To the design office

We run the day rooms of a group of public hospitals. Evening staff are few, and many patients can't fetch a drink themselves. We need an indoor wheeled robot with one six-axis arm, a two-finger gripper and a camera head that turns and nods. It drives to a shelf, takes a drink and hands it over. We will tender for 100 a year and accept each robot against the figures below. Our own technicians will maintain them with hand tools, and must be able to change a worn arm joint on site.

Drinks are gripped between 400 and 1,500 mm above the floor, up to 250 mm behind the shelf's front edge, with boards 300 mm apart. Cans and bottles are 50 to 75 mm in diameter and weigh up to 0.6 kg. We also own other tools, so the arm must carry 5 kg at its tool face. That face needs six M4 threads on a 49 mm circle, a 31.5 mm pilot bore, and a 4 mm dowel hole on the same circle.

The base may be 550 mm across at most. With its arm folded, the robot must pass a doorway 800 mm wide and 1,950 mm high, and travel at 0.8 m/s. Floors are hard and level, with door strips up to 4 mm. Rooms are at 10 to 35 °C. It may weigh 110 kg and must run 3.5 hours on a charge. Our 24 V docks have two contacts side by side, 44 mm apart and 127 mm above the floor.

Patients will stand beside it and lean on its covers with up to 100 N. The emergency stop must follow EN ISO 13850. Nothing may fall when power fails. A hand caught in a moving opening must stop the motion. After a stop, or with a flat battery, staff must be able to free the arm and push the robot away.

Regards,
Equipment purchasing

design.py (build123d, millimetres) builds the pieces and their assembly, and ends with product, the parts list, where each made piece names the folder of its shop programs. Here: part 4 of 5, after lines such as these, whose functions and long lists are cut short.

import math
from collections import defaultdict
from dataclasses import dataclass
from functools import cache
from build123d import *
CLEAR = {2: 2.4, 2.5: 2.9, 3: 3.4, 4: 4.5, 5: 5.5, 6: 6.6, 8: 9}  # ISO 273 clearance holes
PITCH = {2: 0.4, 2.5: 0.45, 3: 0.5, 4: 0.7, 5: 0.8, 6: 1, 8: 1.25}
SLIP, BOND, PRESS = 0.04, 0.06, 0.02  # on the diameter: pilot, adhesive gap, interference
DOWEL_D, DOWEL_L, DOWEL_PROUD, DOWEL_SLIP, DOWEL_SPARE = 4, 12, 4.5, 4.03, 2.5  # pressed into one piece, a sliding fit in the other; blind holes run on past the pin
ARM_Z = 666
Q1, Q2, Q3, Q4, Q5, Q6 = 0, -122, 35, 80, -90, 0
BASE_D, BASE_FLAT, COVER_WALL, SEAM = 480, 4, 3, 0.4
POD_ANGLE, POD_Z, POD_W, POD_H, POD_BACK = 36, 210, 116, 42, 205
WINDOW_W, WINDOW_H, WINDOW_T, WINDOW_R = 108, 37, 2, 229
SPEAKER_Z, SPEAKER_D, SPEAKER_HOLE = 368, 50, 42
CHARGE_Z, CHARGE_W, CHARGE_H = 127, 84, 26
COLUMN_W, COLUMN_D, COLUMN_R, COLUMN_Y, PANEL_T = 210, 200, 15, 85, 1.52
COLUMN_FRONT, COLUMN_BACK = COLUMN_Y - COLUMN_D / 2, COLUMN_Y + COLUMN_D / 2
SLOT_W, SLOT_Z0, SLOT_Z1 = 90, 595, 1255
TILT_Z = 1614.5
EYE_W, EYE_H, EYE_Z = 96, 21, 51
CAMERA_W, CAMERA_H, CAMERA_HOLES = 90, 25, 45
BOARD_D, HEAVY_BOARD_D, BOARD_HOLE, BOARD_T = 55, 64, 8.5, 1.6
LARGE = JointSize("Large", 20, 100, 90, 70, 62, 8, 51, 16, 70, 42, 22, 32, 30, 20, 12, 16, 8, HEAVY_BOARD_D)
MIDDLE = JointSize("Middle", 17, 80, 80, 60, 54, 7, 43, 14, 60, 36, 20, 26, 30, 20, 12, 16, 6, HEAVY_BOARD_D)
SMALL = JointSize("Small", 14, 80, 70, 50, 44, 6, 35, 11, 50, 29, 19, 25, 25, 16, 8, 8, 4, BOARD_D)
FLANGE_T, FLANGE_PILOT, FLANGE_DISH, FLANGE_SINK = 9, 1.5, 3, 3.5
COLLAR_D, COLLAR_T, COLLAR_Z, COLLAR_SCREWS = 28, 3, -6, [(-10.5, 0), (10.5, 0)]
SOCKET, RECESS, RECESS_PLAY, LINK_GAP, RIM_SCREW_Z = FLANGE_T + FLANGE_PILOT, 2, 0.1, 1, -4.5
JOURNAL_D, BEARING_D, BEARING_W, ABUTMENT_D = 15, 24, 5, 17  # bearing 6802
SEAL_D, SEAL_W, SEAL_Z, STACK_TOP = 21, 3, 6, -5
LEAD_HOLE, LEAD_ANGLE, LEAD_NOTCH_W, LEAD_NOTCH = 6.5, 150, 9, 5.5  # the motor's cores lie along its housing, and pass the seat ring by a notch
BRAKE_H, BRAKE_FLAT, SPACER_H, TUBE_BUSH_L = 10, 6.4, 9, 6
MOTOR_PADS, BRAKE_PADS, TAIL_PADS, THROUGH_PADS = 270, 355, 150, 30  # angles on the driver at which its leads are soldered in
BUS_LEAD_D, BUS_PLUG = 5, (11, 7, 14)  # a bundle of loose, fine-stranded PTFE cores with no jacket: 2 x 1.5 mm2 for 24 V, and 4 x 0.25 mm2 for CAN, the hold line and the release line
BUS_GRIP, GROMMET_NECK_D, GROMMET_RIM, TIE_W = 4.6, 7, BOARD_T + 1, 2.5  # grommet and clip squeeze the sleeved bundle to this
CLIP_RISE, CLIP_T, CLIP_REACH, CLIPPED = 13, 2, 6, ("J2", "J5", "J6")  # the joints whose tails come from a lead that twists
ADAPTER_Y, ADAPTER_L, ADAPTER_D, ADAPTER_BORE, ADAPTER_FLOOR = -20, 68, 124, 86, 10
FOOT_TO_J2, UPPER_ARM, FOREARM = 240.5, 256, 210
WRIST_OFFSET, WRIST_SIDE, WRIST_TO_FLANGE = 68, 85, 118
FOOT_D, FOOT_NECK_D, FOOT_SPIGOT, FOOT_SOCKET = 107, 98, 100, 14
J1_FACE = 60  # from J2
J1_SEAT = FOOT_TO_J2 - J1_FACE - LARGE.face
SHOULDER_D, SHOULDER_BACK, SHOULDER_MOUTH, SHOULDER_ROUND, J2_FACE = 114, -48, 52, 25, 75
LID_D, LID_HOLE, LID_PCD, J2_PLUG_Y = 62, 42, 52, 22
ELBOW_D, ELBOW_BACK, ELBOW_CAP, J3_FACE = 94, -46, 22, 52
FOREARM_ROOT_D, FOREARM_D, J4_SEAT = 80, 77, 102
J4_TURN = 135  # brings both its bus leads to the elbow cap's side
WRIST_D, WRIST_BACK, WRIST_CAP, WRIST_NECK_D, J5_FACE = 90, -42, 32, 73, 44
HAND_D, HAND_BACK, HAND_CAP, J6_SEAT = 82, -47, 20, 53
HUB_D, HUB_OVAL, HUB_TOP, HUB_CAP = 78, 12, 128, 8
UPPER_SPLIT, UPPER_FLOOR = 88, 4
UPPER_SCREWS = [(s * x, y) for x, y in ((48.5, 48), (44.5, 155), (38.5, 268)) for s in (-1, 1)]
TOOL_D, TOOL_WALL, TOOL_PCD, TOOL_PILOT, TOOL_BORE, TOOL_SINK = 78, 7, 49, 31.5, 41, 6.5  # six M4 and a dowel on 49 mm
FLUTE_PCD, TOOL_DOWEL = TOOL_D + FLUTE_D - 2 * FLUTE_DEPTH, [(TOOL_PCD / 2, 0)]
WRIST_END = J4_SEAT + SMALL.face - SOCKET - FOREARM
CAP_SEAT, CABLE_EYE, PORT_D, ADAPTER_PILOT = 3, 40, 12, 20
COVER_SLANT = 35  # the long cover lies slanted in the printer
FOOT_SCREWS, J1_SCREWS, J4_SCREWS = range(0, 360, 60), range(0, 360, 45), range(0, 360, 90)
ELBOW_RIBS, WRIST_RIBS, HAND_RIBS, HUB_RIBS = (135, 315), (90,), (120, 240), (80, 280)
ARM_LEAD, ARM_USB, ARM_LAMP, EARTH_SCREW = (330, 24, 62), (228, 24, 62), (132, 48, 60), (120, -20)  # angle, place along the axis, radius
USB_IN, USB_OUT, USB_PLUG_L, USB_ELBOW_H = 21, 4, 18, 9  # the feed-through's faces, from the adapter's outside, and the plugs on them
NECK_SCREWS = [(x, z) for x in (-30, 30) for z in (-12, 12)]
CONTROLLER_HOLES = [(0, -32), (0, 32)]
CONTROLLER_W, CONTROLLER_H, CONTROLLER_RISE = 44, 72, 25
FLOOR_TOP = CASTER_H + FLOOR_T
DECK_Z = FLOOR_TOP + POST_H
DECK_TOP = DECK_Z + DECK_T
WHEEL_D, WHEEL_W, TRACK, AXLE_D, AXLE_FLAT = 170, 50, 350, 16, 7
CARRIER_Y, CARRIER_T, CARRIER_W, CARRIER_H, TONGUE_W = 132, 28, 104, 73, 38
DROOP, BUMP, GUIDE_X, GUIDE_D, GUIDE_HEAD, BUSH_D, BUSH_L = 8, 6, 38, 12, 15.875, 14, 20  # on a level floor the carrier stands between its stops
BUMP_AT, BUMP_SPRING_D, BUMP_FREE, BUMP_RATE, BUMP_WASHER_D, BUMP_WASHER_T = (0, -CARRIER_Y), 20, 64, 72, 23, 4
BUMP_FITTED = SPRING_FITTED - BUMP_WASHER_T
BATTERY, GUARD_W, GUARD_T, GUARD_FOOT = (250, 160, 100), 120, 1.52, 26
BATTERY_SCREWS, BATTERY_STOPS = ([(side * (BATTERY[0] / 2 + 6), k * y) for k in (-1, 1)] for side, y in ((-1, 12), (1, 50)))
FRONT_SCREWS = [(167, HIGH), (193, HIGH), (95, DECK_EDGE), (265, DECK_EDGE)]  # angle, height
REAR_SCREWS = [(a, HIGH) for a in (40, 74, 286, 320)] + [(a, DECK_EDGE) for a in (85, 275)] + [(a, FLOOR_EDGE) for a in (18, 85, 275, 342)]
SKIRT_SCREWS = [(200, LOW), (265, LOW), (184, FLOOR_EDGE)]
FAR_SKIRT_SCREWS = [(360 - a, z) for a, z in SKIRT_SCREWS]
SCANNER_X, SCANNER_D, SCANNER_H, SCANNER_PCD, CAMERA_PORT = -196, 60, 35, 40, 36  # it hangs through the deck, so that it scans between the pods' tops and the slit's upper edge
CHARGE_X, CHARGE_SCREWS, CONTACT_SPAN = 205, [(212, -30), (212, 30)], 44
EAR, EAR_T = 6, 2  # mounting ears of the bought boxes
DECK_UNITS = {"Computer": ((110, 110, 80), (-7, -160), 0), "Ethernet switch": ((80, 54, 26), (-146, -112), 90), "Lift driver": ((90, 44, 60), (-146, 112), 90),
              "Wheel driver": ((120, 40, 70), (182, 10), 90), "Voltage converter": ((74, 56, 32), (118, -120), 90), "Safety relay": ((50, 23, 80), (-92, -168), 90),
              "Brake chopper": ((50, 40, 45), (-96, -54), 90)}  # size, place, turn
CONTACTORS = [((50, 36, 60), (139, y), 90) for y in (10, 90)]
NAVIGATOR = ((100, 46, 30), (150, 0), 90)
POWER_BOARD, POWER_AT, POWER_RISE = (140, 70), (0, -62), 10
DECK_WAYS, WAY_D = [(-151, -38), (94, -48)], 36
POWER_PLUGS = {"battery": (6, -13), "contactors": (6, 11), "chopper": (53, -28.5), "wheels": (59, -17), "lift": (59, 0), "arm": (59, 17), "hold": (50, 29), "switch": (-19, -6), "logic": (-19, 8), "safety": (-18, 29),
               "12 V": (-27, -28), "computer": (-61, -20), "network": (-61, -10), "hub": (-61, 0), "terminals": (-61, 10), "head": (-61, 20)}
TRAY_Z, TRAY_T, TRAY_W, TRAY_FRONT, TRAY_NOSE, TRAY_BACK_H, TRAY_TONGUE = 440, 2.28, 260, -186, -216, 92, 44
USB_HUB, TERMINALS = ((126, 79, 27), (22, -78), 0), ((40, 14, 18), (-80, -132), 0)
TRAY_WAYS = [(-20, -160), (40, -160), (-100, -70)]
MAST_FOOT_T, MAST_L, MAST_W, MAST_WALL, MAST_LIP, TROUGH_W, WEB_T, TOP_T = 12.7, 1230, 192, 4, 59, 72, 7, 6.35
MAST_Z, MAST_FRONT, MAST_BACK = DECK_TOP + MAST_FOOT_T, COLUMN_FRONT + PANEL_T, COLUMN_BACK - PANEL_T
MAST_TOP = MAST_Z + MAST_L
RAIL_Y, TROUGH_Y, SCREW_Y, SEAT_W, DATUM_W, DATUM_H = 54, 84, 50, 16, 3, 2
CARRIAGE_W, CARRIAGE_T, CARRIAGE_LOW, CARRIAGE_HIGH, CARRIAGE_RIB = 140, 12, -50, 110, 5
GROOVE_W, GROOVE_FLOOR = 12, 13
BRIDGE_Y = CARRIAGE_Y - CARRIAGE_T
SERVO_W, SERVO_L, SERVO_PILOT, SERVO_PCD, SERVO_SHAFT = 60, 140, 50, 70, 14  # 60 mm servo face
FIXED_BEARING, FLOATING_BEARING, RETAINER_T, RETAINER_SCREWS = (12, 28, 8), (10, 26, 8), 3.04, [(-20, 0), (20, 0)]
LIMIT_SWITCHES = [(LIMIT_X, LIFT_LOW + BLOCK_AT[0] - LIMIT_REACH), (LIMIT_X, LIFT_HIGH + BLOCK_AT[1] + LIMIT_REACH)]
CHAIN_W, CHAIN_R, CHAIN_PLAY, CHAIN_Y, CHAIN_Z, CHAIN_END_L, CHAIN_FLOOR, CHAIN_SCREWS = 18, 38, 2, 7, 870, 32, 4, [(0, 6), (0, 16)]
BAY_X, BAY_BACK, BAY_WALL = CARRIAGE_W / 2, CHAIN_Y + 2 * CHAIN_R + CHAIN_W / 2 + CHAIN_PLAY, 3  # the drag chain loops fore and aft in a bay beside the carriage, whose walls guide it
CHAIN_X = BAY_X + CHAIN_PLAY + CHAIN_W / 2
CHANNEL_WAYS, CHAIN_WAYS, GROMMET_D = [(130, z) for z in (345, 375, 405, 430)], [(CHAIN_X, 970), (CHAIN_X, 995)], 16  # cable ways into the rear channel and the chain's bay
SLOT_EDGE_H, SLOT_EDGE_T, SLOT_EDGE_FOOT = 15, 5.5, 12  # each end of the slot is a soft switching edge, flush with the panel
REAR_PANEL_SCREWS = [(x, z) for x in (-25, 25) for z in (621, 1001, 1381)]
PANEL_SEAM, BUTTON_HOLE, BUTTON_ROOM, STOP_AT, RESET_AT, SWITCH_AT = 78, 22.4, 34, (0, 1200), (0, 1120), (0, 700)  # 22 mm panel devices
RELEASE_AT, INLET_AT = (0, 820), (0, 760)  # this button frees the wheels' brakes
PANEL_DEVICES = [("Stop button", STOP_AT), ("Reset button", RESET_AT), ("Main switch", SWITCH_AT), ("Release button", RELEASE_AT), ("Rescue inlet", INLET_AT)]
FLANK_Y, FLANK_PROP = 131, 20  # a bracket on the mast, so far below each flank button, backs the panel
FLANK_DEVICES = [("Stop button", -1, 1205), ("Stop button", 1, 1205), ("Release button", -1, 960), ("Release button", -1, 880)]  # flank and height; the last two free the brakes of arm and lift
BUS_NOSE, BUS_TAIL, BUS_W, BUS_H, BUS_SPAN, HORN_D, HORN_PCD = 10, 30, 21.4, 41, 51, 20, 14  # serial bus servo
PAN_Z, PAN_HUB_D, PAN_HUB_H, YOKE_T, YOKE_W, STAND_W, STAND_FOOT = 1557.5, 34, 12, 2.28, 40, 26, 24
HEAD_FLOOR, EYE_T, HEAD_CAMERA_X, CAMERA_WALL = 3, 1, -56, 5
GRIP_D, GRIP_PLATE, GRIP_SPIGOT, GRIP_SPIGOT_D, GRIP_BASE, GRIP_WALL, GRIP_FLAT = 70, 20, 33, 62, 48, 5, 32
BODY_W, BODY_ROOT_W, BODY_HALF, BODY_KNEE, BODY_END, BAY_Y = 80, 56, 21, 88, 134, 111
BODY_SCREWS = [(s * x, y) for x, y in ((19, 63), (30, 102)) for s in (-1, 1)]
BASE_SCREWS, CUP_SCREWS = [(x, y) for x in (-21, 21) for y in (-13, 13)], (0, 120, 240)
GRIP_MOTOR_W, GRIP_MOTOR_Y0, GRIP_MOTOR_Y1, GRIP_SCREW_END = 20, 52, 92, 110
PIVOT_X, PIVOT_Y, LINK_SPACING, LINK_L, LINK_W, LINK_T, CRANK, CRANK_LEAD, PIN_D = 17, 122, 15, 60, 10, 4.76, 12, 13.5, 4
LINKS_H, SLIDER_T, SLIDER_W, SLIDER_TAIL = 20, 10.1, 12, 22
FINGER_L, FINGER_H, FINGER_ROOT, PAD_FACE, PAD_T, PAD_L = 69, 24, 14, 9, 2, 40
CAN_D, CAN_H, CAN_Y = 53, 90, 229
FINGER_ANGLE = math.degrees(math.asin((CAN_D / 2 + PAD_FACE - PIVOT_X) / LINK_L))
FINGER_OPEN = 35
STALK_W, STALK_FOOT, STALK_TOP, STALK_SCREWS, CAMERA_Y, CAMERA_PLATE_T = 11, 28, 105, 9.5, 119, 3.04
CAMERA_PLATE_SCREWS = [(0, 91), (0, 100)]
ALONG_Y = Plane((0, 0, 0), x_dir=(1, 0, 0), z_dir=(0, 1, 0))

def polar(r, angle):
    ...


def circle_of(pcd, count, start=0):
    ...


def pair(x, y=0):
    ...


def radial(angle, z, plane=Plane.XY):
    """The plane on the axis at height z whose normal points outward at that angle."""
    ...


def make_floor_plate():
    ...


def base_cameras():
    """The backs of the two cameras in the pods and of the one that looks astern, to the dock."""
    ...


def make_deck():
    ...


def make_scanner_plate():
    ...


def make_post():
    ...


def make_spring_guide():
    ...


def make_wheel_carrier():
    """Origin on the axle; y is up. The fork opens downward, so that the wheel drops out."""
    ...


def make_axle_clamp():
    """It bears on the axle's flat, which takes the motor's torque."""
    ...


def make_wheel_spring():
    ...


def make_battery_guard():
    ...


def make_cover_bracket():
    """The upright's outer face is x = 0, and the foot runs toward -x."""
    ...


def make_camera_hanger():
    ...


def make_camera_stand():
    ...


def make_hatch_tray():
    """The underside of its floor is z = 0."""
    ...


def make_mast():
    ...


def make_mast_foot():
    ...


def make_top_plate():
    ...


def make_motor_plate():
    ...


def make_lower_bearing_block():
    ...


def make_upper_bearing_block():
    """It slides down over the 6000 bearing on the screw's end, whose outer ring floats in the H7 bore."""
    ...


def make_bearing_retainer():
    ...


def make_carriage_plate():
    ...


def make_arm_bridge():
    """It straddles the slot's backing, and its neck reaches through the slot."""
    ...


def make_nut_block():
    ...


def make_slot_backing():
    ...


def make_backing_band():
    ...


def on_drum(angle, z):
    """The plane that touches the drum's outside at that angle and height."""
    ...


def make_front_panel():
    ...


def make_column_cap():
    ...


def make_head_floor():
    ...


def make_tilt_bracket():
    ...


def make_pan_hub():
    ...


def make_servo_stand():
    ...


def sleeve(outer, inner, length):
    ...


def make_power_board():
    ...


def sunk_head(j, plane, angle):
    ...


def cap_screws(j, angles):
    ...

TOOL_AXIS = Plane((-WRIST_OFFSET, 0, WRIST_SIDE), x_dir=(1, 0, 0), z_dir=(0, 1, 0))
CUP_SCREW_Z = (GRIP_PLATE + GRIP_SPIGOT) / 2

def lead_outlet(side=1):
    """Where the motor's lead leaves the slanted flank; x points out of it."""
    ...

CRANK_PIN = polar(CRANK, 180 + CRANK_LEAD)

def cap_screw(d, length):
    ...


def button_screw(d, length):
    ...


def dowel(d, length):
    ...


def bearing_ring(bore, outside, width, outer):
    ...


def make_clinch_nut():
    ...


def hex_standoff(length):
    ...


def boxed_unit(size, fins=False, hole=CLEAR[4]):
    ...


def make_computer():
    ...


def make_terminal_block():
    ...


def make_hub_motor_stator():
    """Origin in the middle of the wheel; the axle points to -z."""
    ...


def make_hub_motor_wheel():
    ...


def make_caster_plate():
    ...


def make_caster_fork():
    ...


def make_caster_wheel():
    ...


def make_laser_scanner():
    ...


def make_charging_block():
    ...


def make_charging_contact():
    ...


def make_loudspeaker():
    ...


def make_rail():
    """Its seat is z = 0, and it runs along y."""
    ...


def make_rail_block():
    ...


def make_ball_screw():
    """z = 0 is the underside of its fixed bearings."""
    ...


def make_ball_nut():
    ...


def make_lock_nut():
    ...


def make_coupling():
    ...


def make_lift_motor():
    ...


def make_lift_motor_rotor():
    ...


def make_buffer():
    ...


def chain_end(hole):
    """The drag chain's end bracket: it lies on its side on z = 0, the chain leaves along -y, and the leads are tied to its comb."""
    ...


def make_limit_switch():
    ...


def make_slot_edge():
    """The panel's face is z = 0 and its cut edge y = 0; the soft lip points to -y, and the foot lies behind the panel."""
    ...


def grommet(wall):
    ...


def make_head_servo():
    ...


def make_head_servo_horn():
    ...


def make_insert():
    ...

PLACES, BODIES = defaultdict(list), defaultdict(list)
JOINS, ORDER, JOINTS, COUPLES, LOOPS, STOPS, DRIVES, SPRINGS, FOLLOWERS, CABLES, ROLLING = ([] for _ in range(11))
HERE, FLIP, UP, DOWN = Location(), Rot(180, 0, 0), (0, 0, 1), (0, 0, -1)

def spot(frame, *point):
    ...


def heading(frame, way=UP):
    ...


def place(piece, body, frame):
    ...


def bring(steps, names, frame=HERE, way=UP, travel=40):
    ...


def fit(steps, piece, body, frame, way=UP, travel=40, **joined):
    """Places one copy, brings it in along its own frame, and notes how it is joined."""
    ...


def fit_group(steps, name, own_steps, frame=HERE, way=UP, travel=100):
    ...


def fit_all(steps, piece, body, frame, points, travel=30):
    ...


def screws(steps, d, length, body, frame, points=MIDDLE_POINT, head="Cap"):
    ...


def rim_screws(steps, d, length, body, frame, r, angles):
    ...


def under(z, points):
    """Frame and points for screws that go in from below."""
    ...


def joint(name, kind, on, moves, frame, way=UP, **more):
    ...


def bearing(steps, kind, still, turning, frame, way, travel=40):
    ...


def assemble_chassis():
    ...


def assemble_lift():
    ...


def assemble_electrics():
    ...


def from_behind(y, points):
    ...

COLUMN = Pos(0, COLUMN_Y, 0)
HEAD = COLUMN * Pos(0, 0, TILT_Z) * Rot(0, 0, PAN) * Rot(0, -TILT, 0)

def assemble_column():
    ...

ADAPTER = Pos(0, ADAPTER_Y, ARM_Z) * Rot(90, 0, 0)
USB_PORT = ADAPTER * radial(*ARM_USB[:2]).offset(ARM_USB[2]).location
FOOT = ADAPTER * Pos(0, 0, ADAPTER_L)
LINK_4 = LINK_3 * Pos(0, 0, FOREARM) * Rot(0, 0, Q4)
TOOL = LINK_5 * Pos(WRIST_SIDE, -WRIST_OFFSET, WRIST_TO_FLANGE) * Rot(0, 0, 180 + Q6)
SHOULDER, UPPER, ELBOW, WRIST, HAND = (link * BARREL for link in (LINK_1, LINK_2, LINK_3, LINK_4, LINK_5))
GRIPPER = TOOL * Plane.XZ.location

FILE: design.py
CARTRIDGES = {  # size, body and frame of its seat, body and frame of its output face
    "J1": (LARGE, "carriage", FOOT * Pos(0, 0, J1_SEAT), "shoulder", SHOULDER * ALONG_Y.offset(-J1_FACE).location),
    "J2": (LARGE, "shoulder", SHOULDER * Pos(0, 0, J2_FACE - LARGE.face), "upper arm", UPPER * Pos(0, 0, J2_FACE)),
    "J3": (MIDDLE, "forearm", ELBOW * Pos(0, 0, J3_FACE - MIDDLE.face), "upper arm", UPPER * Pos(0, UPPER_ARM, J3_FACE)),
    "J4": (SMALL, "forearm", ELBOW * ALONG_Y.offset(J4_SEAT).location * Rot(0, 0, J4_TURN), "wrist", WRIST * ALONG_Y.offset(WRIST_END + SOCKET).location),
    "J5": (SMALL, "wrist", WRIST * Pos(0, 0, J5_FACE - SMALL.face), "hand", HAND * Pos(0, 0, J5_FACE)),
    "J6": (SMALL, "hand", HAND * TOOL_AXIS.offset(J6_SEAT).location, "tool", TOOL * Pos(0, 0, J6_SEAT + SMALL.face - WRIST_TO_FLANGE))}


PLUGGED = {  # where each joint's bus plug meets the socket of the lead before it; +z runs on toward that joint
    "J1": ("carriage", FOOT * Pos(0, 3, 25) * FLIP),
    "J2": ("shoulder", SHOULDER * Pos(0, J2_PLUG_Y, -40.2) * Plane.YZ.location),
    "J3": ("upper arm", UPPER * Pos(0, UPPER_ARM / 2, 117) * ALONG_Y.location),
    "J4": ("forearm", ELBOW * Pos(-8, 2, -55) * Rot(0, 0, 105) * Rot(0, 90, 0)),
    "J5": ("wrist", WRIST * Pos(0, 20, -57) * Plane.YZ.location),
    "J6": ("hand", HAND * TOOL_AXIS.location * Pos(0, 16, -40) * Rot(0, 0, 180) * Plane.YZ.location)}


def driver_place(name):
    j, _, seat, *_ = CARTRIDGES[name]
    return seat * Pos(0, 0, j.board_z) * Rot(0, 0, LEAD_ANGLE - MOTOR_PADS) * Rot(0, 180, 0)


def clip_place(name):
    """The clip on the driver's first screw, turned so that the tail runs straight into it from its solder holes."""
    j = CARTRIDGES[name][0]
    run = Vector(j.board_holes[0]) - Vector(polar(j.pad_r, TAIL_PADS))
    return driver_place(name) * Pos(*j.board_holes[0], BOARD_T + CLIP_RISE) * Rot(0, 0, math.degrees(math.atan2(run.Y, run.X) - math.asin(CLIP_REACH / run.length)))


def plug_in(name, frame, way):
    """The two leads are plugged together outside the link, and tucked in before it is closed."""
    body, at = PLUGGED[name]
    bring(ORDER, [place("Bus plug", body, at), place("Bus socket", body, at * Rot(0, 180, 0))], frame, way)


def fit_cartridge(name, limit, angle, rated, peak, speed, rides=False):
    """Builds one joint on the bench and screws it into its link. With rides, its output is the still side."""
    j, case, seat, out, face = CARTRIDGES[name]
    steps, shaft_steps, shield_steps, turning = [], [], [], f"{name} rotor"
    output, back, board = face * Pos(0, 0, -j.face), seat * Pos(0, 0, j.back), driver_place(name)
    housing = fit(steps, f"{j.name} motor housing", case, seat)
    stator_copy = fit(steps, f"{j.name} stator", case, seat, glue=housing)
    rear = bearing(steps, "Shaft bearing", case, turning, back, DOWN)
    shaft = fit(shaft_steps, f"{j.name} motor shaft", turning, seat)
    rotor_copy = fit(shaft_steps, f"{j.name} rotor", turning, seat, travel=70, glue=shaft)
    fit_group(steps, f"{name} shaft", shaft_steps, seat)
    front = bearing(steps, "Shaft bearing", case, turning, seat, UP)
    fit(steps, "Wave washer", case, seat * Pos(0, 0, BEARING_W))
    shield = fit(shield_steps, f"{j.name} bearing shield", case, seat)
    fit(shield_steps, "Shaft seal", case, seat * Pos(0, 0, SEAL_Z), press=shield)
    fit_group(steps, f"{name} shield", shield_steps, seat)
    reducer = [place(f"{j.name} {piece}", body, frame) for piece, body, frame in (
        ("wave generator", turning, seat), ("circular spline", out, output), ("flexspline", case, seat), ("outer race", case, seat), ("inner race", out, output))]
    bring(steps, reducer, seat)
    brake = [place(f"{'Heavy brake' if j.heavy else 'Brake'} {piece}", body, back) for piece, body in (("body", case), ("disc", turning))]
    bring(steps, brake, seat, DOWN)
    fit(steps, "Tube bush", turning, seat * Pos(0, 0, j.shaft_z), DOWN, press=shaft)
    fit(steps, "Motor encoder ring", turning, seat * Pos(0, 0, j.brake_z), DOWN, glue=shaft)
    tube = fit(steps, f"{j.name} centre tube", out, output, travel=120)
    fit(steps, "Tube collar", out, face * Pos(0, 0, COLLAR_Z - COLLAR_T), glue=tube)
    fit(steps, "Output encoder ring", out, seat * Pos(0, 0, j.tube_z), DOWN, glue=tube)
    fit_all(steps, "Board spacer", case, board * Pos(0, 0, -SPACER_H), j.board_holes)
    driver = fit(steps, "Heavy joint driver" if j.heavy else "Joint driver", case, board)
    grip = fit(steps, "Board grommet", case, board, travel=10, glue=driver)
    if name != "J6":  # no lead runs on to the tool
        fit(steps, "Cable tie", case, board * Pos(0, 0, GROMMET_RIM), travel=10, clamp=grip)
    if name in CLIPPED:
        fit(steps, "Clip spacer", case, clip_place(name) * Pos(0, 0, -CLIP_RISE))
        fit(steps, "Lead clip", case, clip_place(name))
        screws(steps, 2.5, 40, case, clip_place(name) * Pos(0, 0, CLIP_T))
    screws(steps, 2.5, 25, case, board * Pos(0, 0, BOARD_T), j.board_holes[1:] if name in CLIPPED else j.board_holes)
    fit_group(ORDER, f"{name} cartridge", steps, seat)
    screws(ORDER, 3, j.mount_screw, case, seat * Pos(0, 0, j.spline_z - 1), j.mount_holes)
    flange = fit(ORDER, f"{j.name} output flange", out, face)
    screws(ORDER, 3, j.flange_screw, out, face * Pos(0, 0, -FLANGE_SINK), j.spline_holes)
    screws(ORDER, 2.5, 6, out, face * Pos(0, 0, -FLANGE_DISH), COLLAR_SCREWS)
    for at in j.dowels:
        fit(ORDER, "Dowel 4x12", out, face * Pos(*at, DOWEL_PROUD - DOWEL_L), press=flange)
    JOINS.extend([a, b, "press"] for a, b in ((rear[0], housing), (rear[1], shaft), (front[1], shaft), (reducer[0], shaft)))
    joint(name, "hinge", *((out, case) if rides else (case, out)), face, range=[-limit - angle, limit - angle])
    joint(turning, "hinge", case, turning, seat)
    COUPLES.append({"follows": turning, "drive": name, "ratio": (j.ratio + 1) * (-1 if rides else 1), "between": [reducer[0], reducer[2 if rides else 1]], "unit": True})
    DRIVES.append({"joint": name, "by": [stator_copy, rotor_copy], "rated": rated, "peak": peak, "speed": speed, "brake": True})


def fit_cap(piece, body, frame, j, angles):
    fit(ORDER, piece, body, frame, DOWN, 20)
    turn, points = under(-CAP_SEAT, cap_screws(j, angles))
    screws(ORDER, 3, 8, body, frame * turn, points)


def face_screws(name):
    j, _, _, body, face = CARTRIDGES[name]
    screws(ORDER, 4, 12, body, face * Pos(0, 0, UPPER_FLOOR), j.link_holes)


def socket_screws(name, angles):
    j, _, _, body, face = CARTRIDGES[name]
    for angle in angles:
        screws(ORDER, 4, 10, body, face * sunk_head(j, Plane.XY.offset(-SOCKET), angle).location, head="Sunk")


def assemble_arm():
    fit(ORDER, "Arm adapter", "carriage", ADAPTER)
    screws(ORDER, 6, 25, "carriage", ADAPTER * Pos(0, 0, ADAPTER_FLOOR), NECK_SCREWS)
    for piece, port in (("Cable gland", ARM_LEAD), ("USB socket", ARM_USB), ("Arm button", ARM_LAMP)):
        fit(ORDER, piece, "carriage", ADAPTER * radial(*port[:2]).offset(port[2]).location, travel=20)
    fit(ORDER, "USB plug", "carriage", USB_PORT * Pos(0, 0, -USB_IN) * FLIP, travel=12)
    fit(ORDER, "Angled USB plug", "carriage", USB_PORT * Pos(0, 0, USB_OUT), travel=12)
    fit_all(ORDER, "Long standoff", "carriage", ADAPTER * Pos(0, 0, ADAPTER_FLOOR), CONTROLLER_HOLES, 90)
    controller = ADAPTER * Pos(0, 0, ADAPTER_FLOOR + CONTROLLER_RISE)
    fit(ORDER, "Arm controller", "carriage", controller, travel=60)
    screws(ORDER, 3, 6, "carriage", controller * Pos(0, 0, BOARD_T), CONTROLLER_HOLES, "Button")
    start = len(ORDER)
    fit(ORDER, "Arm foot", "carriage", FOOT)
    fit_cartridge("J1", 178, Q1, 60, 107, 180)
    steps, ORDER[start:] = ORDER[start:], []
    plug_in("J1", FOOT, UP)
    fit_group(ORDER, "foot", steps, FOOT)
    rim_screws(ORDER, 5, 10, "carriage", FOOT * Pos(0, 0, FOOT_SOCKET / 2), FOOT_D / 2, FOOT_SCREWS)
    fit(ORDER, "Shoulder", "shoulder", SHOULDER, (0, 1, 0))
    socket_screws("J1", J1_SCREWS)
    fit_cartridge("J2", 130, Q2, 60, 107, 180)
    plug_in("J2", SHOULDER, DOWN)
    ORDER[-1] = {"put": ORDER[-1]["put"], "path": [[travel * v for v in heading(SHOULDER, way)] for way, travel in (((0, -1, 0), J2_PLUG_Y), (DOWN, 40))]}  # in by the lid's hole, then aside
    rim_screws(ORDER, 4, 6, "shoulder", SHOULDER * Pos(0, 0, EARTH_SCREW[1]), SHOULDER_D / 2, EARTH_SCREW[:1])
    fit(ORDER, "Shoulder lid", "shoulder", SHOULDER * Pos(0, 0, SHOULDER_BACK), DOWN)
    turn, points = under(SHOULDER_BACK - 2, circle_of(LID_PCD, 3, 90))
    screws(ORDER, 3, 6, "shoulder", SHOULDER * turn, points, "Button")
    fit(ORDER, "Upper arm", "upper arm", UPPER)
    face_screws("J2")
    start = len(ORDER)
    fit(ORDER, "Elbow", "forearm", ELBOW)
    fit_cartridge("J3", 135, Q3, 30, 56, 225, rides=True)
    steps, ORDER[start:] = ORDER[start:], []
    fit_group(ORDER, "elbow", steps, ELBOW, DOWN, 40)
    face_screws("J3")
    plug_in("J3", UPPER, UP)
    fit(ORDER, "Upper arm cover", "upper arm", UPPER * Rot(0, 0, -COVER_SLANT))
    screws(ORDER, 3, 8, "upper arm", UPPER * Pos(0, 0, UPPER_SPLIT + CAP_SEAT), UPPER_SCREWS)
    fit_cartridge("J4", 178, Q4, 14, 28, 225)
    plug_in("J4", ELBOW, DOWN)
    fit_cap("Elbow cap", "forearm", ELBOW * Pos(0, 0, ELBOW_BACK), MIDDLE, ELBOW_RIBS)
    start = len(ORDER)
    fit(ORDER, "Wrist", "wrist", WRIST)
    fit_cartridge("J5", 128, Q5, 14, 28, 225)
    fit(ORDER, "Hand", "hand", HAND)
    face_screws("J5")
    fit_cartridge("J6", 360, Q6, 14, 28, 225)
    plug_in("J6", HAND, (0, -1, 0))
    fit_cap("Hand cap", "hand", HAND * TOOL_AXIS.offset(HAND_BACK).location, SMALL, HAND_RIBS)
    fit(ORDER, "Hub cap", "hand", HAND * Pos(0, 0, HUB_TOP))
    screws(ORDER, 3, 8, "hand", HAND * Pos(0, 0, HUB_TOP + CAP_SEAT), cap_screws(SMALL, HUB_RIBS))
    fit(ORDER, "Tool flange", "tool", TOOL)
    screws(ORDER, 4, 30, "tool", TOOL * Pos(0, 0, -TOOL_SINK), SMALL.link_holes)
    steps, ORDER[start:] = ORDER[start:], []
    fit_group(ORDER, "wrist", steps, LINK_4, travel=40)
    socket_screws("J4", J4_SCREWS)
    plug_in("J5", WRIST, DOWN)
    fit_cap("Wrist cap", "wrist", WRIST * Pos(0, 0, WRIST_BACK), SMALL, WRIST_RIBS)


def slider_y(angle):
    return PIVOT_Y + CRANK * math.sin(math.radians(angle - CRANK_LEAD))


def assemble_gripper():
    steps = []
    plate = fit(steps, "Gripper plate", "tool", TOOL)
    fit(steps, "Dowel 4x12", "tool", TOOL * Pos(*TOOL_DOWEL[0], -DOWEL_PROUD), DOWN, press=plate)
    fit_group(ORDER, "gripper plate", steps, TOOL)
    screws(ORDER, 4, 16, "tool", TOOL * Pos(0, 0, 10), circle_of(TOOL_PCD, 6, 30))
    steps, linkage, slider = [], [], GRIPPER * Pos(0, slider_y(FINGER_ANGLE))
    fit(steps, "Gripper body", "tool", GRIPPER)
    fit(linkage, "Gripper slider", "slider", slider)
    joint("grip", "slide", "tool", "slider", slider, (0, 1, 0), range=[0, round(slider_y(FINGER_OPEN) - slider_y(FINGER_ANGLE), 2)])  # the can in hand stops the fingers; empty, they close until the pads meet
    for name, side in (("near", GRIPPER), ("far", GRIPPER * Rot(0, 180, 0))):
        drive, idler, finger = f"{name} drive link", f"{name} idler link", f"{name} finger"
        root = {body: side * Pos(x, PIVOT_Y) * Rot(0, 0, -FINGER_ANGLE) for body, x in ((drive, PIVOT_X), (idler, PIVOT_X + LINK_SPACING))}
        tip, pins = root[drive] * Pos(0, LINK_L) * Rot(0, 0, FINGER_ANGLE), {}
        for piece, body, short in (("Drive link", drive, [(0, LINK_L), CRANK_PIN]), ("Idler link", idler, [(0, LINK_L)])):
            bench = []
            plate = fit(bench, piece, body, root[body] * Pos(0, 0, -LINKS_H / 2))
            pins[body] = [fit(bench, "Dowel 4x32", body, root[body] * Pos(0, 0, -16), press=plate)]
            pins[body] += [fit(bench, "Dowel 4x20", body, root[body] * Pos(*at, -LINKS_H / 2), press=plate) for at in short]
            fit_group(linkage, body, bench, side, DOWN, 40)
            if body == drive:
                blade = fit(linkage, "Finger", finger, tip)
                fit(linkage, "Finger pad", finger, tip * Pos(-PAD_FACE, FINGER_L - PAD_L / 2) * Plane.YZ.location, DOWN, 15, glue=blade)
            plate = fit(linkage, piece, body, root[body] * Pos(0, 0, LINKS_H / 2 - LINK_T))
            JOINS.extend([pin, plate, "press"] for pin in pins[body])
            joint(body, "hinge", "tool", body, root[body])
        joint(finger, "hinge", drive, finger, tip)
        LOOPS.append({"between": [finger, idler], "at": spot(root[idler], 0, LINK_L, 0), "axis": heading(side)})
        LOOPS.append({"between": ["slider", drive], "at": spot(root[drive], *CRANK_PIN, 0), "axis": heading(side), "type": "slot", "along": heading(side, (1, 0, 0))})
    motor = [place("Gripper motor", "tool", GRIPPER), place("Gripper screw", "gripper screw", GRIPPER)]
    bring(linkage, motor, GRIPPER, (0, -1, 0))
    fit_group(steps, "linkage", linkage, GRIPPER)
    fit(steps, "Lead ferrule", "tool", GRIPPER * lead_outlet().location * Plane.YZ.location, (0, 1, 0))
    fit(steps, "Gripper lid", "tool", GRIPPER * Rot(0, 180, 0), DOWN)
    screws(steps, 3, 20, "tool", GRIPPER * Pos(0, 0, BODY_HALF - 7), BODY_SCREWS)
    fit(steps, "Gripper cup", "tool", TOOL, DOWN)
    screws(steps, 3, 10, "tool", TOOL * Pos(0, 0, GRIP_BASE - GRIP_WALL) * FLIP, BASE_SCREWS)
    fit_group(ORDER, "gripper", steps, TOOL)
    rim_screws(ORDER, 4, 10, "tool", TOOL * Pos(0, 0, CUP_SCREW_Z), GRIP_D / 2, CUP_SCREWS)
    joint("gripper screw", "hinge", "tool", "gripper screw", TOOL * Pos(0, 0, GRIP_MOTOR_Y1))
    COUPLES.append({"follows": "gripper screw", "drive": "grip", "ratio": -360 / PITCH[4], "between": ["Gripper screw-1", "Gripper slider-1"]})
    DRIVES.append({"joint": "grip", "by": motor, "rated": 200, "peak": 300, "speed": 9})  # 20 N at each pad
    fit(ORDER, "Camera stalk", "tool", TOOL, (0, 1, 0))
    frame, points = from_behind(GRIP_FLAT + 4, pair(STALK_SCREWS, GRIP_PLATE / 2))
    screws(ORDER, 3, 10, "tool", TOOL * frame, points)
    plate = TOOL * Pos(0, 0, GRIP_PLATE)
    fit(ORDER, "Camera plate", "tool", plate)
    screws(ORDER, 3, 10, "tool", plate * Pos(0, 0, CAMERA_PLATE_T), CAMERA_PLATE_SCREWS)
    fit(ORDER, "Depth camera", "tool", plate * Pos(0, CAMERA_Y, CAMERA_PLATE_T))
    screws(ORDER, 3, 6, "tool", plate * Pos(0, CAMERA_Y) * FLIP, pair(CAMERA_HOLES / 2), "Button")


SOCKET_PLACE = Pos(155, -215, 407) * Rot(0, -10, -15)


def assemble_covers():
    def cover_screws(spots, thicker=0):
        for angle, z in spots:
            screws(ORDER, 4, 10, "frame", on_drum(angle, z).offset(thicker).location, head="Button")

    fit(ORDER, "Battery", "frame", Pos(0, 0, FLOOR_TOP), (-1, 0, 0), 380)
    screws(ORDER, 4, 10, "frame", Pos(0, 0, FLOOR_TOP + EAR_T), BATTERY_SCREWS)
    for piece, angle, spots in (("Near skirt", 180 + POD_ANGLE, SKIRT_SCREWS), ("Far skirt", 180 - POD_ANGLE, FAR_SKIRT_SCREWS)):
        steps, pod = [], on_drum(angle, POD_Z).offset(-BASE_D / 2).location
        skirt = fit(steps, piece, "frame", HERE)
        fit(steps, "Sensor window", "frame", pod * Pos(0, 0, WINDOW_R), glue=skirt)
        fit_group(ORDER, piece.lower(), steps, pod, travel=260)
        cover_screws(spots)
    for piece, side, spots in (("Front cover", -1, FRONT_SCREWS), ("Rear cover", 1, REAR_SCREWS)):
        fit(ORDER, piece, "frame", HERE, (side, 0, 0), 260)
        cover_screws(spots, thicker=0.1)  # a formed wall comes out a little full
    steps = []
    fit(steps, "Rear panel", "frame", COLUMN)
    for piece, (x, z) in PANEL_DEVICES:
        face = ALONG_Y.offset(COLUMN_BACK).location * Pos(x, -z)
        fit(steps, piece, "frame", face, travel=50)
        fit(steps, "Button nut", "frame", face * FLIP * Pos(0, 0, PANEL_T), travel=50)
    fit_group(ORDER, "rear panel", steps, way=(0, 1, 0))
    screws(ORDER, 3, 6, "frame", *from_behind(COLUMN_BACK, REAR_PANEL_SCREWS), "Button")
    fit(ORDER, "Service socket", "frame", SOCKET_PLACE, (0, -1, 0))
    fit(ORDER, "Drink can", "tool", GRIPPER * Pos(0, CAN_Y) * FLIP, travel=80)


# ================================================================ cables
def on(body, frame, *points):
    return [(body, Vector(spot(frame, *p))) for p in points]


def fixed(*points):
    return on("frame", HERE, *points)


def cable(d, points, finish="black rubber", bend=3.3):
    """A cable along straight runs, whose corners are bent to so many diameters."""
    def entry(body, point, way):
        return [body, [round(v, 2) for v in point], [round(v, 4) for v in way]]
    legs = [b - a for (_, a), (_, b) in zip(points, points[1:])]
    reach = [0] + [bend * d * math.tan(math.radians(a.get_angle(b)) / 2) for a, b in zip(legs, legs[1:])] + [0]
    room = [min(1, 0.97 * leg.length / (a + b + 1e-6)) for leg, a, b in zip(legs, reach, reach[1:])]
    through = [entry(*points[0], legs[0].normalized())]
    for k, (body, point) in enumerate(points[1:-1], 1):
        before, after, length = legs[k - 1].normalized(), legs[k].normalized(), reach[k] * min(room[k - 1:k + 1])
        through += [entry(body, point - before * length, before), entry(body, point + after * length, after)][:1 + (length > 0.3)]
    CABLES.append({"d": d, "finish": finish, "through": through + [entry(*points[-1], legs[-1].normalized())]})


def lay_arm_cables():
    def soldered(name, angle, rise=16):
        at = polar(CARTRIDGES[name][0].pad_r, angle)
        return on(CARTRIDGES[name][1], driver_place(name), (*at, BOARD_T), (*at, rise))

    def tail(name, rise=16):
        return soldered(name, TAIL_PADS, rise)

    def clipped(name, run):
        """The clip takes twist and pull off the tail's solder joints."""
        return tail(name, BOARD_T + CLIP_RISE + CLIP_T / 2) + on(CARTRIDGES[name][1], clip_place(name), (run, -CLIP_REACH, CLIP_T / 2))

    def through(name):
        """It is tied into the bonded grommet. From there its loose cores twist freely, through the centre tube and the slack in the link, as far as the next driver's clip or grommet."""
        _, case, _, out, face = CARTRIDGES[name]
        return soldered(name, THROUGH_PADS) + on(case, driver_place(name), (0, 0, 16)) + on(out, face, (0, 0, -FLANGE_DISH))

    def bus(name, before, own):
        for side, points in ((-1, before), (1, own)):
            cable(BUS_LEAD_D, points + on(*PLUGGED[name], (0, 0, side * BUS_PLUG[2])), "red rubber")

    controller, barrel_6 = ADAPTER_FLOOR + CONTROLLER_RISE, HAND * TOOL_AXIS.location
    bus("J1", on("carriage", ADAPTER, (0, 20, controller + 8), (0, 36, controller + 8)) + on("carriage", FOOT, (0, 35, 56), (0, 3, 56)), tail("J1", 88) + on("carriage", FOOT, (0, 3, -6)))
    bus("J2", through("J1") + on("shoulder", SHOULDER, (0, -45, 0), (0, -36, -37), (-31, -20, -39), (-31, J2_PLUG_Y, -39)), clipped("J2", 44.5))
    bus("J3", through("J2") + on("upper arm", UPPER, (0, 0, 119)), through("J3") + on("upper arm", UPPER, (0, UPPER_ARM, 112)))
    bus("J4", tail("J3", 17), tail("J4", 17) + on("forearm", ELBOW, (17, 35, -55), (-16, 32, -55)))
    bus("J5", through("J4") + on("wrist", WRIST, (0, -62, 0), (0, -36, -10), (0, -36, -54), (-30, -18, -57), (-30, 20, -57)), clipped("J5", 37))
    bus("J6", through("J5") + on("hand", HAND, (0, 0, 72)) + on("hand", barrel_6, (32, 14, -12), (30, 16, -40)), clipped("J6", 19) + on("hand", barrel_6, (22, 0, -40), (-30, -10, -40), (-30, 16, -40)))
    button = ADAPTER * radial(*ARM_LAMP[:2]).location
    for x, finish in ((-2, "red rubber"), (2, "black rubber")):
        cable(1.4, on("carriage", button, (x, 0, ARM_LAMP[2] - 16), (x, 0, 15)), finish)
    for name, (j, case, seat, *_) in CARTRIDGES.items():
        coil, r = 4 - j.motor_h, j.housing_d / 2 + 2.5
        for k in (-1, 0, 1):
            y, land = k * j.core_d, k * j.core_pitch
            cable(j.core_d, on(case, seat * Rot(0, 0, LEAD_ANGLE), (j.stator_d / 2 - 2.5, y, coil), (r, y, coil), (r, y, j.brake_z + 3), (j.pad_r, land, j.board_z + 4), (j.pad_r, land, j.board_z)), "blue rubber")
        cable(LEAD_HOLE - 0.5, on(case, seat * Rot(0, 0, LEAD_ANGLE), (j.stator_d / 2 - 2.5, 0, coil - 0.5), (j.housing_d / 2 + 1, 0, coil - 0.5)))  # a silicone sleeve lines the cores' hole
        for y in (-1.85, 1.85):
            cable(1, on(case, driver_place(name) * Rot(0, 0, BRAKE_PADS), (j.pad_r, y, -SPACER_H), (j.pad_r, y, 0)), "yellow rubber")
    # outside: the camera's and the gripper's leads meet in a spiral wrap, which hangs in a loop and returns to the arm's root
    mouth = on("wrist", HERE, (60, -205, 1100), (58, -203, 1056))
    cable(4.5, on("tool", TOOL, (36, CAMERA_Y - 8, GRIP_PLATE + CAMERA_PLATE_T)) + on("hand", HERE, (-90, -190, 1240), (5, -192, 1200)) + mouth, bend=30)
    plug = on("hand", HERE, (-26, -200, 1156), (10, -203, 1156))
    cable(4.5, on("tool", GRIPPER * lead_outlet().location, (-26, 0, 0), (18, 0, 0)) + on("tool", GRIPPER, (50, 10, 12)) + plug[:1])
    cable(11, plug)
    cable(4.5, plug[1:] + on("wrist", HERE, (42, -205, 1150)) + mouth, bend=8)
    cable(15, mouth[1:] + on("forearm", HERE, (52, -203, 985), (48, -240, 925), (18, -268, 865)) + on("carriage", HERE, (-28, -275, 765), (-72, -280, 672), (-48, -235, 590), (0, -215, 535), (22, -262, 480), (30, -264, 380), (-25, -264, 322),
                                                                                                    (-115, -246, 352), (-150, -228, 465), (-132, -180, 520), (-92, -125, 548), (-40, -92, 584)), bend=6)
    cable(11, on("carriage", HERE, (-25, -264, 338), (-17, -258, 300)))  # the wrap's spare plug
    for tie in (on("wrist", HERE, (58, -203, 1056), (57.5, -203, 1050)), on("forearm", HERE, (34.5, -252.5, 898), (31.5, -255.5, 892))):
        cable(19, tie)  # the wrap's ties
    gland, elbow = ADAPTER * radial(*ARM_LEAD[:2]).offset(ARM_LEAD[2]).location, USB_OUT + USB_ELBOW_H / 2
    cable(4.5, on("carriage", HERE, (-40, -92, 584), (-12, -80, 596), (70, -84, 604)) + on("carriage", gland, (0, 0, 48), (0, 0, -40)))
    cable(4.5, on("carriage", HERE, (-66, -108, 566), (-62, -104, 604)) + on("carriage", USB_PORT, (0, 36, elbow), (0, USB_PLUG_L, elbow)))

def lay_base_cables():
    def unit(name, x=0, y=0):
        (_, _, h), at, _ = {**DECK_UNITS, "K1": CONTACTORS[0], "K2": CONTACTORS[1]}[name]
        return (at[0] + x, at[1] + y, DECK_TOP + h)

    def board(plug):
        return (POWER_AT[0] + POWER_PLUGS[plug][0], POWER_AT[1] + POWER_PLUGS[plug][1], DECK_TOP + POWER_RISE + BOARD_T)

    def rise(point, z):
        return [point, (*point[:2], z)]

    def link(d, a, b, z, *via, finish="black rubber"):
        cable(d, fixed(*rise(a, z), *[(*p, z) for p in via], *rise(b, z)[::-1]), finish)

    def through_deck(way, x, y, low, high):
        return [(DECK_WAYS[way][0] + x, DECK_WAYS[way][1] + y, z) for z in (low, high)]

    def from_panel(at, way, side, end):
        y, z = CHANNEL_WAYS[way]
        return fixed((0, COLUMN_BACK - 42, at[1]), (3 * side, 108, at[1]), (3 * side, 108, z + 150), (0, y + side, z + 60), (0, y + side, z), (side - 114, y + side, z), (side - 114, -20, z), *rise(end, z)[::-1])

    def hub(x, y):
        return (USB_HUB[1][0] + x, USB_HUB[1][1] + y, TRAY_Z + 20)

    def to_hub(way, x, z):
        at = (TRAY_WAYS[way][0] + x, TRAY_WAYS[way][1])
        return [(*at, z), (*at, TRAY_Z + 20), (at[0], USB_HUB[1][1] - USB_HUB[0][1] / 2, TRAY_Z + 20)]

    cable(9, fixed((-BATTERY[0] / 2, DECK_WAYS[0][1], 170), *through_deck(0, -5, 0, 170, 320), *rise(board("battery"), 320)[::-1]), "red rubber")
    cable(6, from_panel(SWITCH_AT, 1, 0, board("switch")), "red rubber")
    cable(5, fixed((CHARGE_X + 14, 0, CHARGE_Z + 2), (150, 0, CHARGE_Z + 2), (150, 72, 170), (150, 72, 222), (110, 72, 222), (-148, 34, 222), (-148, 34, 170), (-BATTERY[0] / 2, 34, 170)), "red rubber")
    for side, at in ((-2.5, RESET_AT), (2.5, STOP_AT)):
        cable(4, from_panel(at, 2, side, unit("Safety relay", 0, 8 * side)), "yellow rubber")
    link(4, board("safety"), unit("Safety relay"), 372, finish="yellow rubber")
    x, y, z = board("contactors")
    link(6, (x, y - 3.6, z), unit("K1", 0, -14), 342, finish="red rubber")
    link(6, unit("K1", 0, 14), unit("K2", 0, -14), 340, finish="red rubber")
    link(6, unit("K2", 0, 14), (x, y + 3.6, z), 366, (112, -26), finish="red rubber")
    link(4, unit("Safety relay", -6, 5), unit("Lift driver", -15, -10), 412, finish="yellow rubber")  # safe torque off and brake release
    link(4, unit("Safety relay", -6, -5), unit("Wheel driver", 5, -40), 416, (150, -80), finish="yellow rubber")  # quick stop, safe torque off and brake release
    (y, z), (_, top), back = CHANNEL_WAYS[3], RELEASE_AT, COLUMN_BACK - 42
    cable(6, fixed((0, back, top), (0, 118, top), (-24, 118, top - 40), (-24, 118, z + 140), (-8, y, z + 60), (-8, y, z), (-114, y, z), (-114, -20, z), *rise(unit("Safety relay", -6, 15), z)[::-1]), "yellow rubber")  # release buttons
    low = INLET_AT[1] + 4
    cable(3, fixed((5, back, top - 4), (5, back - 12, top - 4), (5, back - 12, low), (5, back, low)), "yellow rubber")
    for (_, side, z), x, drop in zip(FLANK_DEVICES, (-5, 5, 5, -5), ([], [], [top + 5], [top + 5])):  # flank buttons, to the stop and release buttons on the back
        levels = [z, *drop]
        cable(3, fixed((side * (COLUMN_W / 2 - 42), FLANK_Y, z), *[(x, FLANK_Y, level) for level in levels], (x, back, levels[-1])), "yellow rubber")
    for k, z in enumerate((SLOT_Z0 - SLOT_EDGE_H - 6, SLOT_Z1 + SLOT_EDGE_H + 6)):  # switching edges, two leads each
        for lead in (0, 1):
            x, y, start, run = -SLOT_W / 2 - 5 - 4 * k - 2 * lead, MAST_FRONT + 2, z + 3 * lead, 386 + 2 * lead
            cable(1.6, fixed((0.5 - SLOT_W / 2, y, start), (x, y, start), (x, y, run), *rise(unit("Safety relay", 3 + 4 * lead, 17 + 4 * k), run)[::-1]), "yellow rubber")
    for k, name in enumerate(("K1", "K2")):  # coil and mirror contact
        link(4, unit("Safety relay", 6, 10 - 20 * k), unit(name, 12), 396 + 5 * k, (150, -60), finish="yellow rubber")
    link(5, board("chopper"), unit("Brake chopper", 0, -10), 330, finish="red rubber")
    link(6, board("wheels"), unit("Wheel driver", 0, -50), 350, finish="red rubber")
    link(7, board("lift"), unit("Lift driver", 0, -45), 380, (-120, -35), finish="red rubber")
    link(5, board("logic"), unit("Voltage converter", -15, 25), 335, finish="red rubber")
    link(5, unit("Voltage converter", -15, 5), board("12 V"), 312, (70, -96), finish="red rubber")
    link(4, board("computer"), unit("Computer", -30, 50), 356, finish="red rubber")
    link(4, board("network"), unit("Ethernet switch", 0, 10), 311, finish="red rubber")
    link(5, unit("Computer", -51, 20), unit("Ethernet switch", 15, 0), 365, finish="blue rubber")
    link(4, unit("Computer", -51, 40), unit("Lift driver", -15, -25), 388, finish="blue rubber")
    link(4, unit("Computer", 51, 40), unit("Wheel driver", 20, -30), 360, finish="blue rubber")
    for y, d in ((30, 6), (50, 4)):  # motor and brake; encoder
        cable(d, fixed((-8 if d > 4 else 8, SCREW_Y - SERVO_W / 2, 370 + y), (-8 if d > 4 else 8, -30, 370 + y), (-125, -30, 370 + y), *rise(unit("Lift driver", 12, y - 30), 370 + y)[::-1]), "orange rubber")
    for k, (x, z) in enumerate(LIMIT_SWITCHES):
        cable(3, fixed((x, RAIL_Y + WEB_T + 22, z), (x, 96 + 5 * k, z), (x, 96 + 5 * k, 320), *rise(unit("Lift driver", 0, 40 + 5 * k), 320)[::-1]))
    for side in (-1, 1):
        end = CARRIER_Y - CARRIER_T / 2
        cable(5, fixed((0, side * end, WHEEL_D / 2), (0, side * (end - 19), WHEEL_D / 2), (0, side * (end - 19), 232), *through_deck(1, 6 * side, 6, 232, 346 + 4 * side), *rise(unit("Wheel driver", -20, 15 * side - 20), 346 + 4 * side)[::-1]), "orange rubber")
    navigator = NAVIGATOR[1][0] - NAVIGATOR[0][1] / 2
    cable(4, fixed(*[(SCANNER_X + SCANNER_D / 2 + x, 0, z - 6) for x, z in ((0, DECK_TOP), (6, DECK_TOP), (22, DECK_Z))], (navigator, 0, DECK_Z - 6)))
    cable(5, fixed((navigator, -20, 230), (112, -20, 230), *through_deck(1, 0, -8, 230, 424), *rise(unit("Ethernet switch", 0, 25), 424)[::-1]), "blue rubber")
    cable(4, fixed((navigator, -12, 236), (106, -12, 236), *through_deck(1, -9, -4, 236, 326), *rise(board("network"), 326)[::-1]), "red rubber")
    *pods, astern = base_cameras()
    for side, camera in zip((1, -1), pods):
        cable(4, on("frame", camera, (-side * CAMERA_PORT, 0, 0), (-side * CAMERA_PORT, 0, -25)) + fixed((-135, -side * 66, 228), (-100, -side * 66, 228), (90, -side * 6, 228), (navigator, -side * 6, 228)))
    cable(4, on("frame", astern, (CAMERA_PORT, 0, 0), (CAMERA_PORT, 0, -7)) + fixed(*[(navigator + NAVIGATOR[0][1] + x, CAMERA_PORT, 226) for x in (7, 0)]))
    cable(4, fixed(*rise(unit("Computer", -51, -30), 375), *to_hub(0, -8, 375)))
    cable(4, fixed(*rise(board("hub"), 410), *to_hub(1, 8, 410)), "red rubber")
    cable(3, fixed((0, TRAY_NOSE, SPEAKER_Z), (0, TRAY_NOSE + 20, SPEAKER_Z), *rise(unit("Computer", 51, -20), SPEAKER_Z)[::-1]))
    terminals = (*TERMINALS[1], TRAY_Z + TRAY_T + TERMINALS[0][2])
    cable(4, fixed(*rise(board("terminals"), 395), (*TRAY_WAYS[2], 420), (*TRAY_WAYS[2], 495), *rise(terminals, 495)[::-1]))
    cable(5, fixed(hub(USB_HUB[0][0] / 2, -25), (108, -112, 466), (114, -150, 520), (136, -212, 478)) + on("frame", SOCKET_PLACE, (0, 0, 14), (0, 0, -10)))
    # The arm's supply with the hold and release lines, its Ethernet and the wrist camera's USB lead run in a drag chain, and are tied to the comb at each end of it.
    low, middle, groove = ARM_Z + CARRIAGE_LOW, CHAIN_Y + CHAIN_R, BRIDGE_Y - GROOVE_FLOOR - 4.2
    bend_z = low - 35

    def in_chain(dx=0, out=0):
        x, r = CHAIN_X + dx, CHAIN_R + out
        return [["frame", [x, middle + r, CHAIN_Z], DOWN], ["frame", [x, middle + r, bend_z], DOWN], ["frame", [x, middle, bend_z - r], [0, -1, 0]], ["frame", [x, middle - r, bend_z], UP], ["carriage", [x, middle - r, low], UP]]

    CABLES.append({"d": CHAIN_W, "finish": "black plastic", "through": in_chain()})
    controller = ADAPTER_FLOOR + CONTROLLER_RISE
    for d, start, way, shift, dy, dz, end, finish in (
            (7, rise(board("arm"), 351), 0, 0, 0, 2.3, on("carriage", ADAPTER, (0, 2.3, controller)), "red rubber"),
            (4, rise(unit("Ethernet switch", 15, 25), 372), 1, -2.5, 2.8, -3.6, on("carriage", ADAPTER, (2.8, -3.6, controller)), "blue rubber"),
            (4.5, to_hub(1, -6, 380)[::-1], 1, 2.2, -1.4, -3.6, on("carriage", ADAPTER, (-1.4, -3.6, ARM_USB[1])) + on("carriage", USB_PORT, (0, 0, -USB_IN - USB_PLUG_L)), "black rubber")):
        (x, z), level, rear, leg = CHAIN_WAYS[way], start[-1][2], BAY_BACK + 32 + 8 * way + shift, middle + CHAIN_R + dz
        cable(d, fixed(*start, (108, -25, level), (108, rear - 14, level), (x, rear, level), (x, rear, z + shift), (x, 56 - 4 * way, z + shift), (x + dy, leg, CHAIN_Z + 42), (x + dy, leg, CHAIN_Z + 20)), finish)
        cable(d, on("carriage", Pos(0, 0, ARM_Z), (x + dy, CHAIN_Y - dz, CARRIAGE_LOW + 18), (x + dy, groove + dy, dz), (dy, groove + dy, dz)) + end)
        CABLES[-2]["through"] += in_chain(dy, dz) + CABLES.pop()["through"]
    # the head's leads, up the closed channel of the mast
    (y, z), top = CHANNEL_WAYS[0], MAST_TOP + 25

    def into_head(side, *points):
        return fixed((16, 116 + side, top), (24, COLUMN_Y + side, PAN_Z + 12), (24, COLUMN_Y + side, TILT_Z)) + on("head", HEAD, (28, side, 10), (28, side, 48), *points)

    for (dy, dz), start, end in zip(circle_of(5, 3), (rise(board("head"), z), to_hub(0, 2, 395)[::-1], to_hub(0, 8, 395)[::-1]), (
            fixed((16, 110, top), (BUS_NOSE + 14, COLUMN_Y, PAN_Z), (BUS_NOSE, COLUMN_Y, PAN_Z)), into_head(-2.5, (-30, 34, EYE_Z), (HEAD_CAMERA_X, 34, EYE_Z)), into_head(2.5, (28, 60, 48)))):
        cable(4, fixed(*start, (-106, -25, z + dz), (-106, y + dy, z + dz), (16, y + dy, z + dz), (16 + dz, 116 + dy, z + 100)) + end)
    cable(3, on("head", HEAD, (10, 60, 48), (10, 20, 48), (0, 3, 48), (0, 3, BUS_TAIL)))
    cable(3, fixed((BUS_NOSE, COLUMN_Y, PAN_Z + 10), (24, COLUMN_Y - 6, PAN_Z + 10), (24, COLUMN_Y - 6, TILT_Z)) + on("head", HEAD, (24, 0, 10), (24, 0, 44), (0, -3, 44), (0, -3, BUS_TAIL)))


def copies(piece, shape):
    return [frame * shape for frame in PLACES[piece]]


if __name__ == "__main__":
    assemble_chassis()
    assemble_lift()
    assemble_electrics()
    assemble_column()
    assemble_arm()
    assemble_gripper()
    assemble_covers()
    lay_arm_cables()
    lay_base_cables()
    assembly = Compound(children=[
        *copies("Floor plate", make_floor_plate()),  # Floor plate
        *copies("Cover bracket", make_cover_bracket()),  # Cover bracket
        *copies("Cap screw M4x12", cap_screw(4, 12)),  # Cap screw M4x12
        *copies("Post", make_post()),  # Post
        *copies("Cap screw M8x25", cap_screw(8, 25)),  # Cap screw M8x25
        *copies("Wheel carrier", make_wheel_carrier()),  # Wheel carrier
        *copies("Guide bush", sleeve(BUSH_D + PRESS, GUIDE_D, BUSH_L)),  # Guide bush
        *copies("Hub motor stator", make_hub_motor_stator()),  # Hub motor stator
        *copies("Hub motor wheel", make_hub_motor_wheel()),  # Hub motor wheel
        *copies("Axle clamp", make_axle_clamp()),  # Axle clamp
        *copies("Wheel spring", make_wheel_spring()),  # Wheel spring
        *copies("Spring guide", make_spring_guide()),  # Spring guide
        *copies("Cap screw M6x25", cap_screw(6, 25)),  # Cap screw M6x25
        *copies("Bump spring", sleeve(BUMP_SPRING_D, BUMP_SPRING_D / 2, BUMP_FITTED)),  # Bump spring
        *copies("Bump washer", sleeve(BUMP_WASHER_D, 8.4, BUMP_WASHER_T)),  # Bump washer
        *copies("Cap screw M8x70", cap_screw(8, 70)),  # Cap screw M8x70
        *copies("Caster plate", make_caster_plate()),  # Caster plate
        *copies("Caster fork", make_caster_fork()),  # Caster fork
        *copies("Caster wheel", make_caster_wheel()),  # Caster wheel
        *copies("Cap screw M6x12", cap_screw(6, 12)),  # Cap screw M6x12
        *copies("Buffer", make_buffer()),  # Buffer
        *copies("Battery guard", make_battery_guard()),  # Battery guard
        *copies("Cap screw M4x10", cap_screw(4, 10)),  # Cap screw M4x10
        *copies("Charging block", make_charging_block()),  # Charging block
        *copies("Charging contact", make_charging_contact()),  # Charging contact
        *copies("Cap screw M4x14", cap_screw(4, 14)),  # Cap screw M4x14
        *copies("Deck", make_deck()),  # Deck
        *copies("Dowel 6x16", dowel(6, 16)),  # Dowel 6x16
        *copies("Camera stand", make_camera_stand()),  # Camera stand
        *copies("Scanner plate", make_scanner_plate()),  # Scanner plate
        *copies("Laser scanner", make_laser_scanner()),  # Laser scanner
        *copies("Cap screw M3x12", cap_screw(3, 12)),  # Cap screw M3x12
        *copies("Camera hanger", make_camera_hanger()),  # Camera hanger
        *copies("Navigation controller", boxed_unit(NAVIGATOR[0])),  # Navigation controller
        *copies("Cap screw M4x8", cap_screw(4, 8)),  # Cap screw M4x8
        *copies("Cap screw M8x20", cap_screw(8, 20)),  # Cap screw M8x20
        *copies("Cap screw M6x20", cap_screw(6, 20)),  # Cap screw M6x20
        *copies("Mast", make_mast()),  # Mast
        *copies("Rail", make_rail()),  # Rail
        *copies("Cap screw M4x16", cap_screw(4, 16)),  # Cap screw M4x16
        *copies("Limit switch", make_limit_switch()),  # Limit switch
        *copies("Fixed chain end", chain_end(3)),  # Fixed chain end
        *copies("Moving chain end", chain_end(CLEAR[3])),  # Moving chain end
        *copies("Button screw M3x10", button_screw(3, 10)),  # Button screw M3x10
        *copies("Short grommet", grommet(MAST_WALL)),  # Short grommet
        *copies("Lower bearing block", make_lower_bearing_block()),  # Lower bearing block
        *copies("Fixed bearing outer ring", bearing_ring(*FIXED_BEARING, outer=True)),  # Fixed bearing outer ring
        *copies("Fixed bearing inner ring", bearing_ring(*FIXED_BEARING, outer=False)),  # Fixed bearing inner ring
        *copies("Bearing retainer", make_bearing_retainer()),  # Bearing retainer
        *copies("Cap screw M5x30", cap_screw(5, 30)),  # Cap screw M5x30
        *copies("Carriage plate", make_carriage_plate()),  # Carriage plate
        *copies("Rail block", make_rail_block()),  # Rail block
        *copies("Nut block", make_nut_block()),  # Nut block
        *copies("Cap screw M5x16", cap_screw(5, 16)),  # Cap screw M5x16
        *copies("Ball nut", make_ball_nut()),  # Ball nut
        *copies("Ball screw", make_ball_screw()),  # Ball screw
        *copies("Cap screw M5x20", cap_screw(5, 20)),  # Cap screw M5x20
        *copies("Arm bridge", make_arm_bridge()),  # Arm bridge
        *copies("Lock nut", make_lock_nut()),  # Lock nut
        *copies("Coupling", make_coupling()),  # Coupling
        *copies("Motor plate", make_motor_plate()),  # Motor plate
        *copies("Lift motor", make_lift_motor()),  # Lift motor
        *copies("Lift motor rotor", make_lift_motor_rotor()),  # Lift motor rotor
        *copies("Upper bearing block", make_upper_bearing_block()),  # Upper bearing block
        *copies("Floating bearing outer ring", bearing_ring(*FLOATING_BEARING, outer=True)),  # Floating bearing outer ring
        *copies("Floating bearing inner ring", bearing_ring(*FLOATING_BEARING, outer=False)),  # Floating bearing inner ring
        *copies("Slot backing", make_slot_backing()),  # Slot backing
        *copies("Button screw M3x6", button_screw(3, 6)),  # Button screw M3x6
        *copies("Backing band", make_backing_band()),  # Backing band
        *copies("Mast foot", make_mast_foot()),  # Mast foot
        *copies("Cap screw M8x30", cap_screw(8, 30)),  # Cap screw M8x30
        *copies("Computer", make_computer()),  # Computer
        *copies("Ethernet switch", boxed_unit(DECK_UNITS["Ethernet switch"][0])),  # Ethernet switch
        *copies("Lift driver", boxed_unit(DECK_UNITS["Lift driver"][0], fins=True)),  # Lift driver
        *copies("Wheel driver", boxed_unit(DECK_UNITS["Wheel driver"][0], fins=True)),  # Wheel driver
        *copies("Voltage converter", boxed_unit(DECK_UNITS["Voltage converter"][0], fins=True)),  # Voltage converter
        *copies("Safety relay", boxed_unit(DECK_UNITS["Safety relay"][0])),  # Safety relay
        *copies("Brake chopper", boxed_unit(DECK_UNITS["Brake chopper"][0], fins=True)),  # Brake chopper
        *copies("Contactor", boxed_unit(CONTACTORS[0][0])),  # Contactor
        *copies("Short standoff", hex_standoff(POWER_RISE)),  # Short standoff
        *copies("Power board", make_power_board()),  # Power board
        *copies("Hatch tray", make_hatch_tray()),  # Hatch tray
        *copies("Clinch nut", make_clinch_nut()),  # Clinch nut
        *copies("USB hub", boxed_unit(USB_HUB[0])),  # USB hub
        *copies("Terminal block", make_terminal_block()),  # Terminal block
        *copies("Loudspeaker", make_loudspeaker()),  # Loudspeaker
        *copies("Front panel", make_front_panel()),  # Front panel
        *copies("Slot edge", make_slot_edge()),  # Slot edge
        *copies("Top plate", make_top_plate()),  # Top plate
        *copies("Head servo", make_head_servo()),  # Head servo
        *copies("Head servo horn", make_head_servo_horn()),  # Head servo horn
        *copies("Servo stand", make_servo_stand()),  # Servo stand
        *copies("Button screw M3x8", button_screw(3, 8)),  # Button screw M3x8
        *copies("Cap screw M3x8", cap_screw(3, 8)),  # Cap screw M3x8
        *copies("Column cap", make_column_cap()),  # Column cap
        *copies("Pan hub", make_pan_hub()),  # Pan hub
        *copies("Tilt bracket", make_tilt_bracket()),  # Tilt bracket
        *copies("Cap screw M2.5x18", cap_screw(2.5, 18)),  # Cap screw M2.5x18
        *copies("Head floor", make_head_floor()),  # Head floor
        *copies("Insert", make_insert()),  # Insert
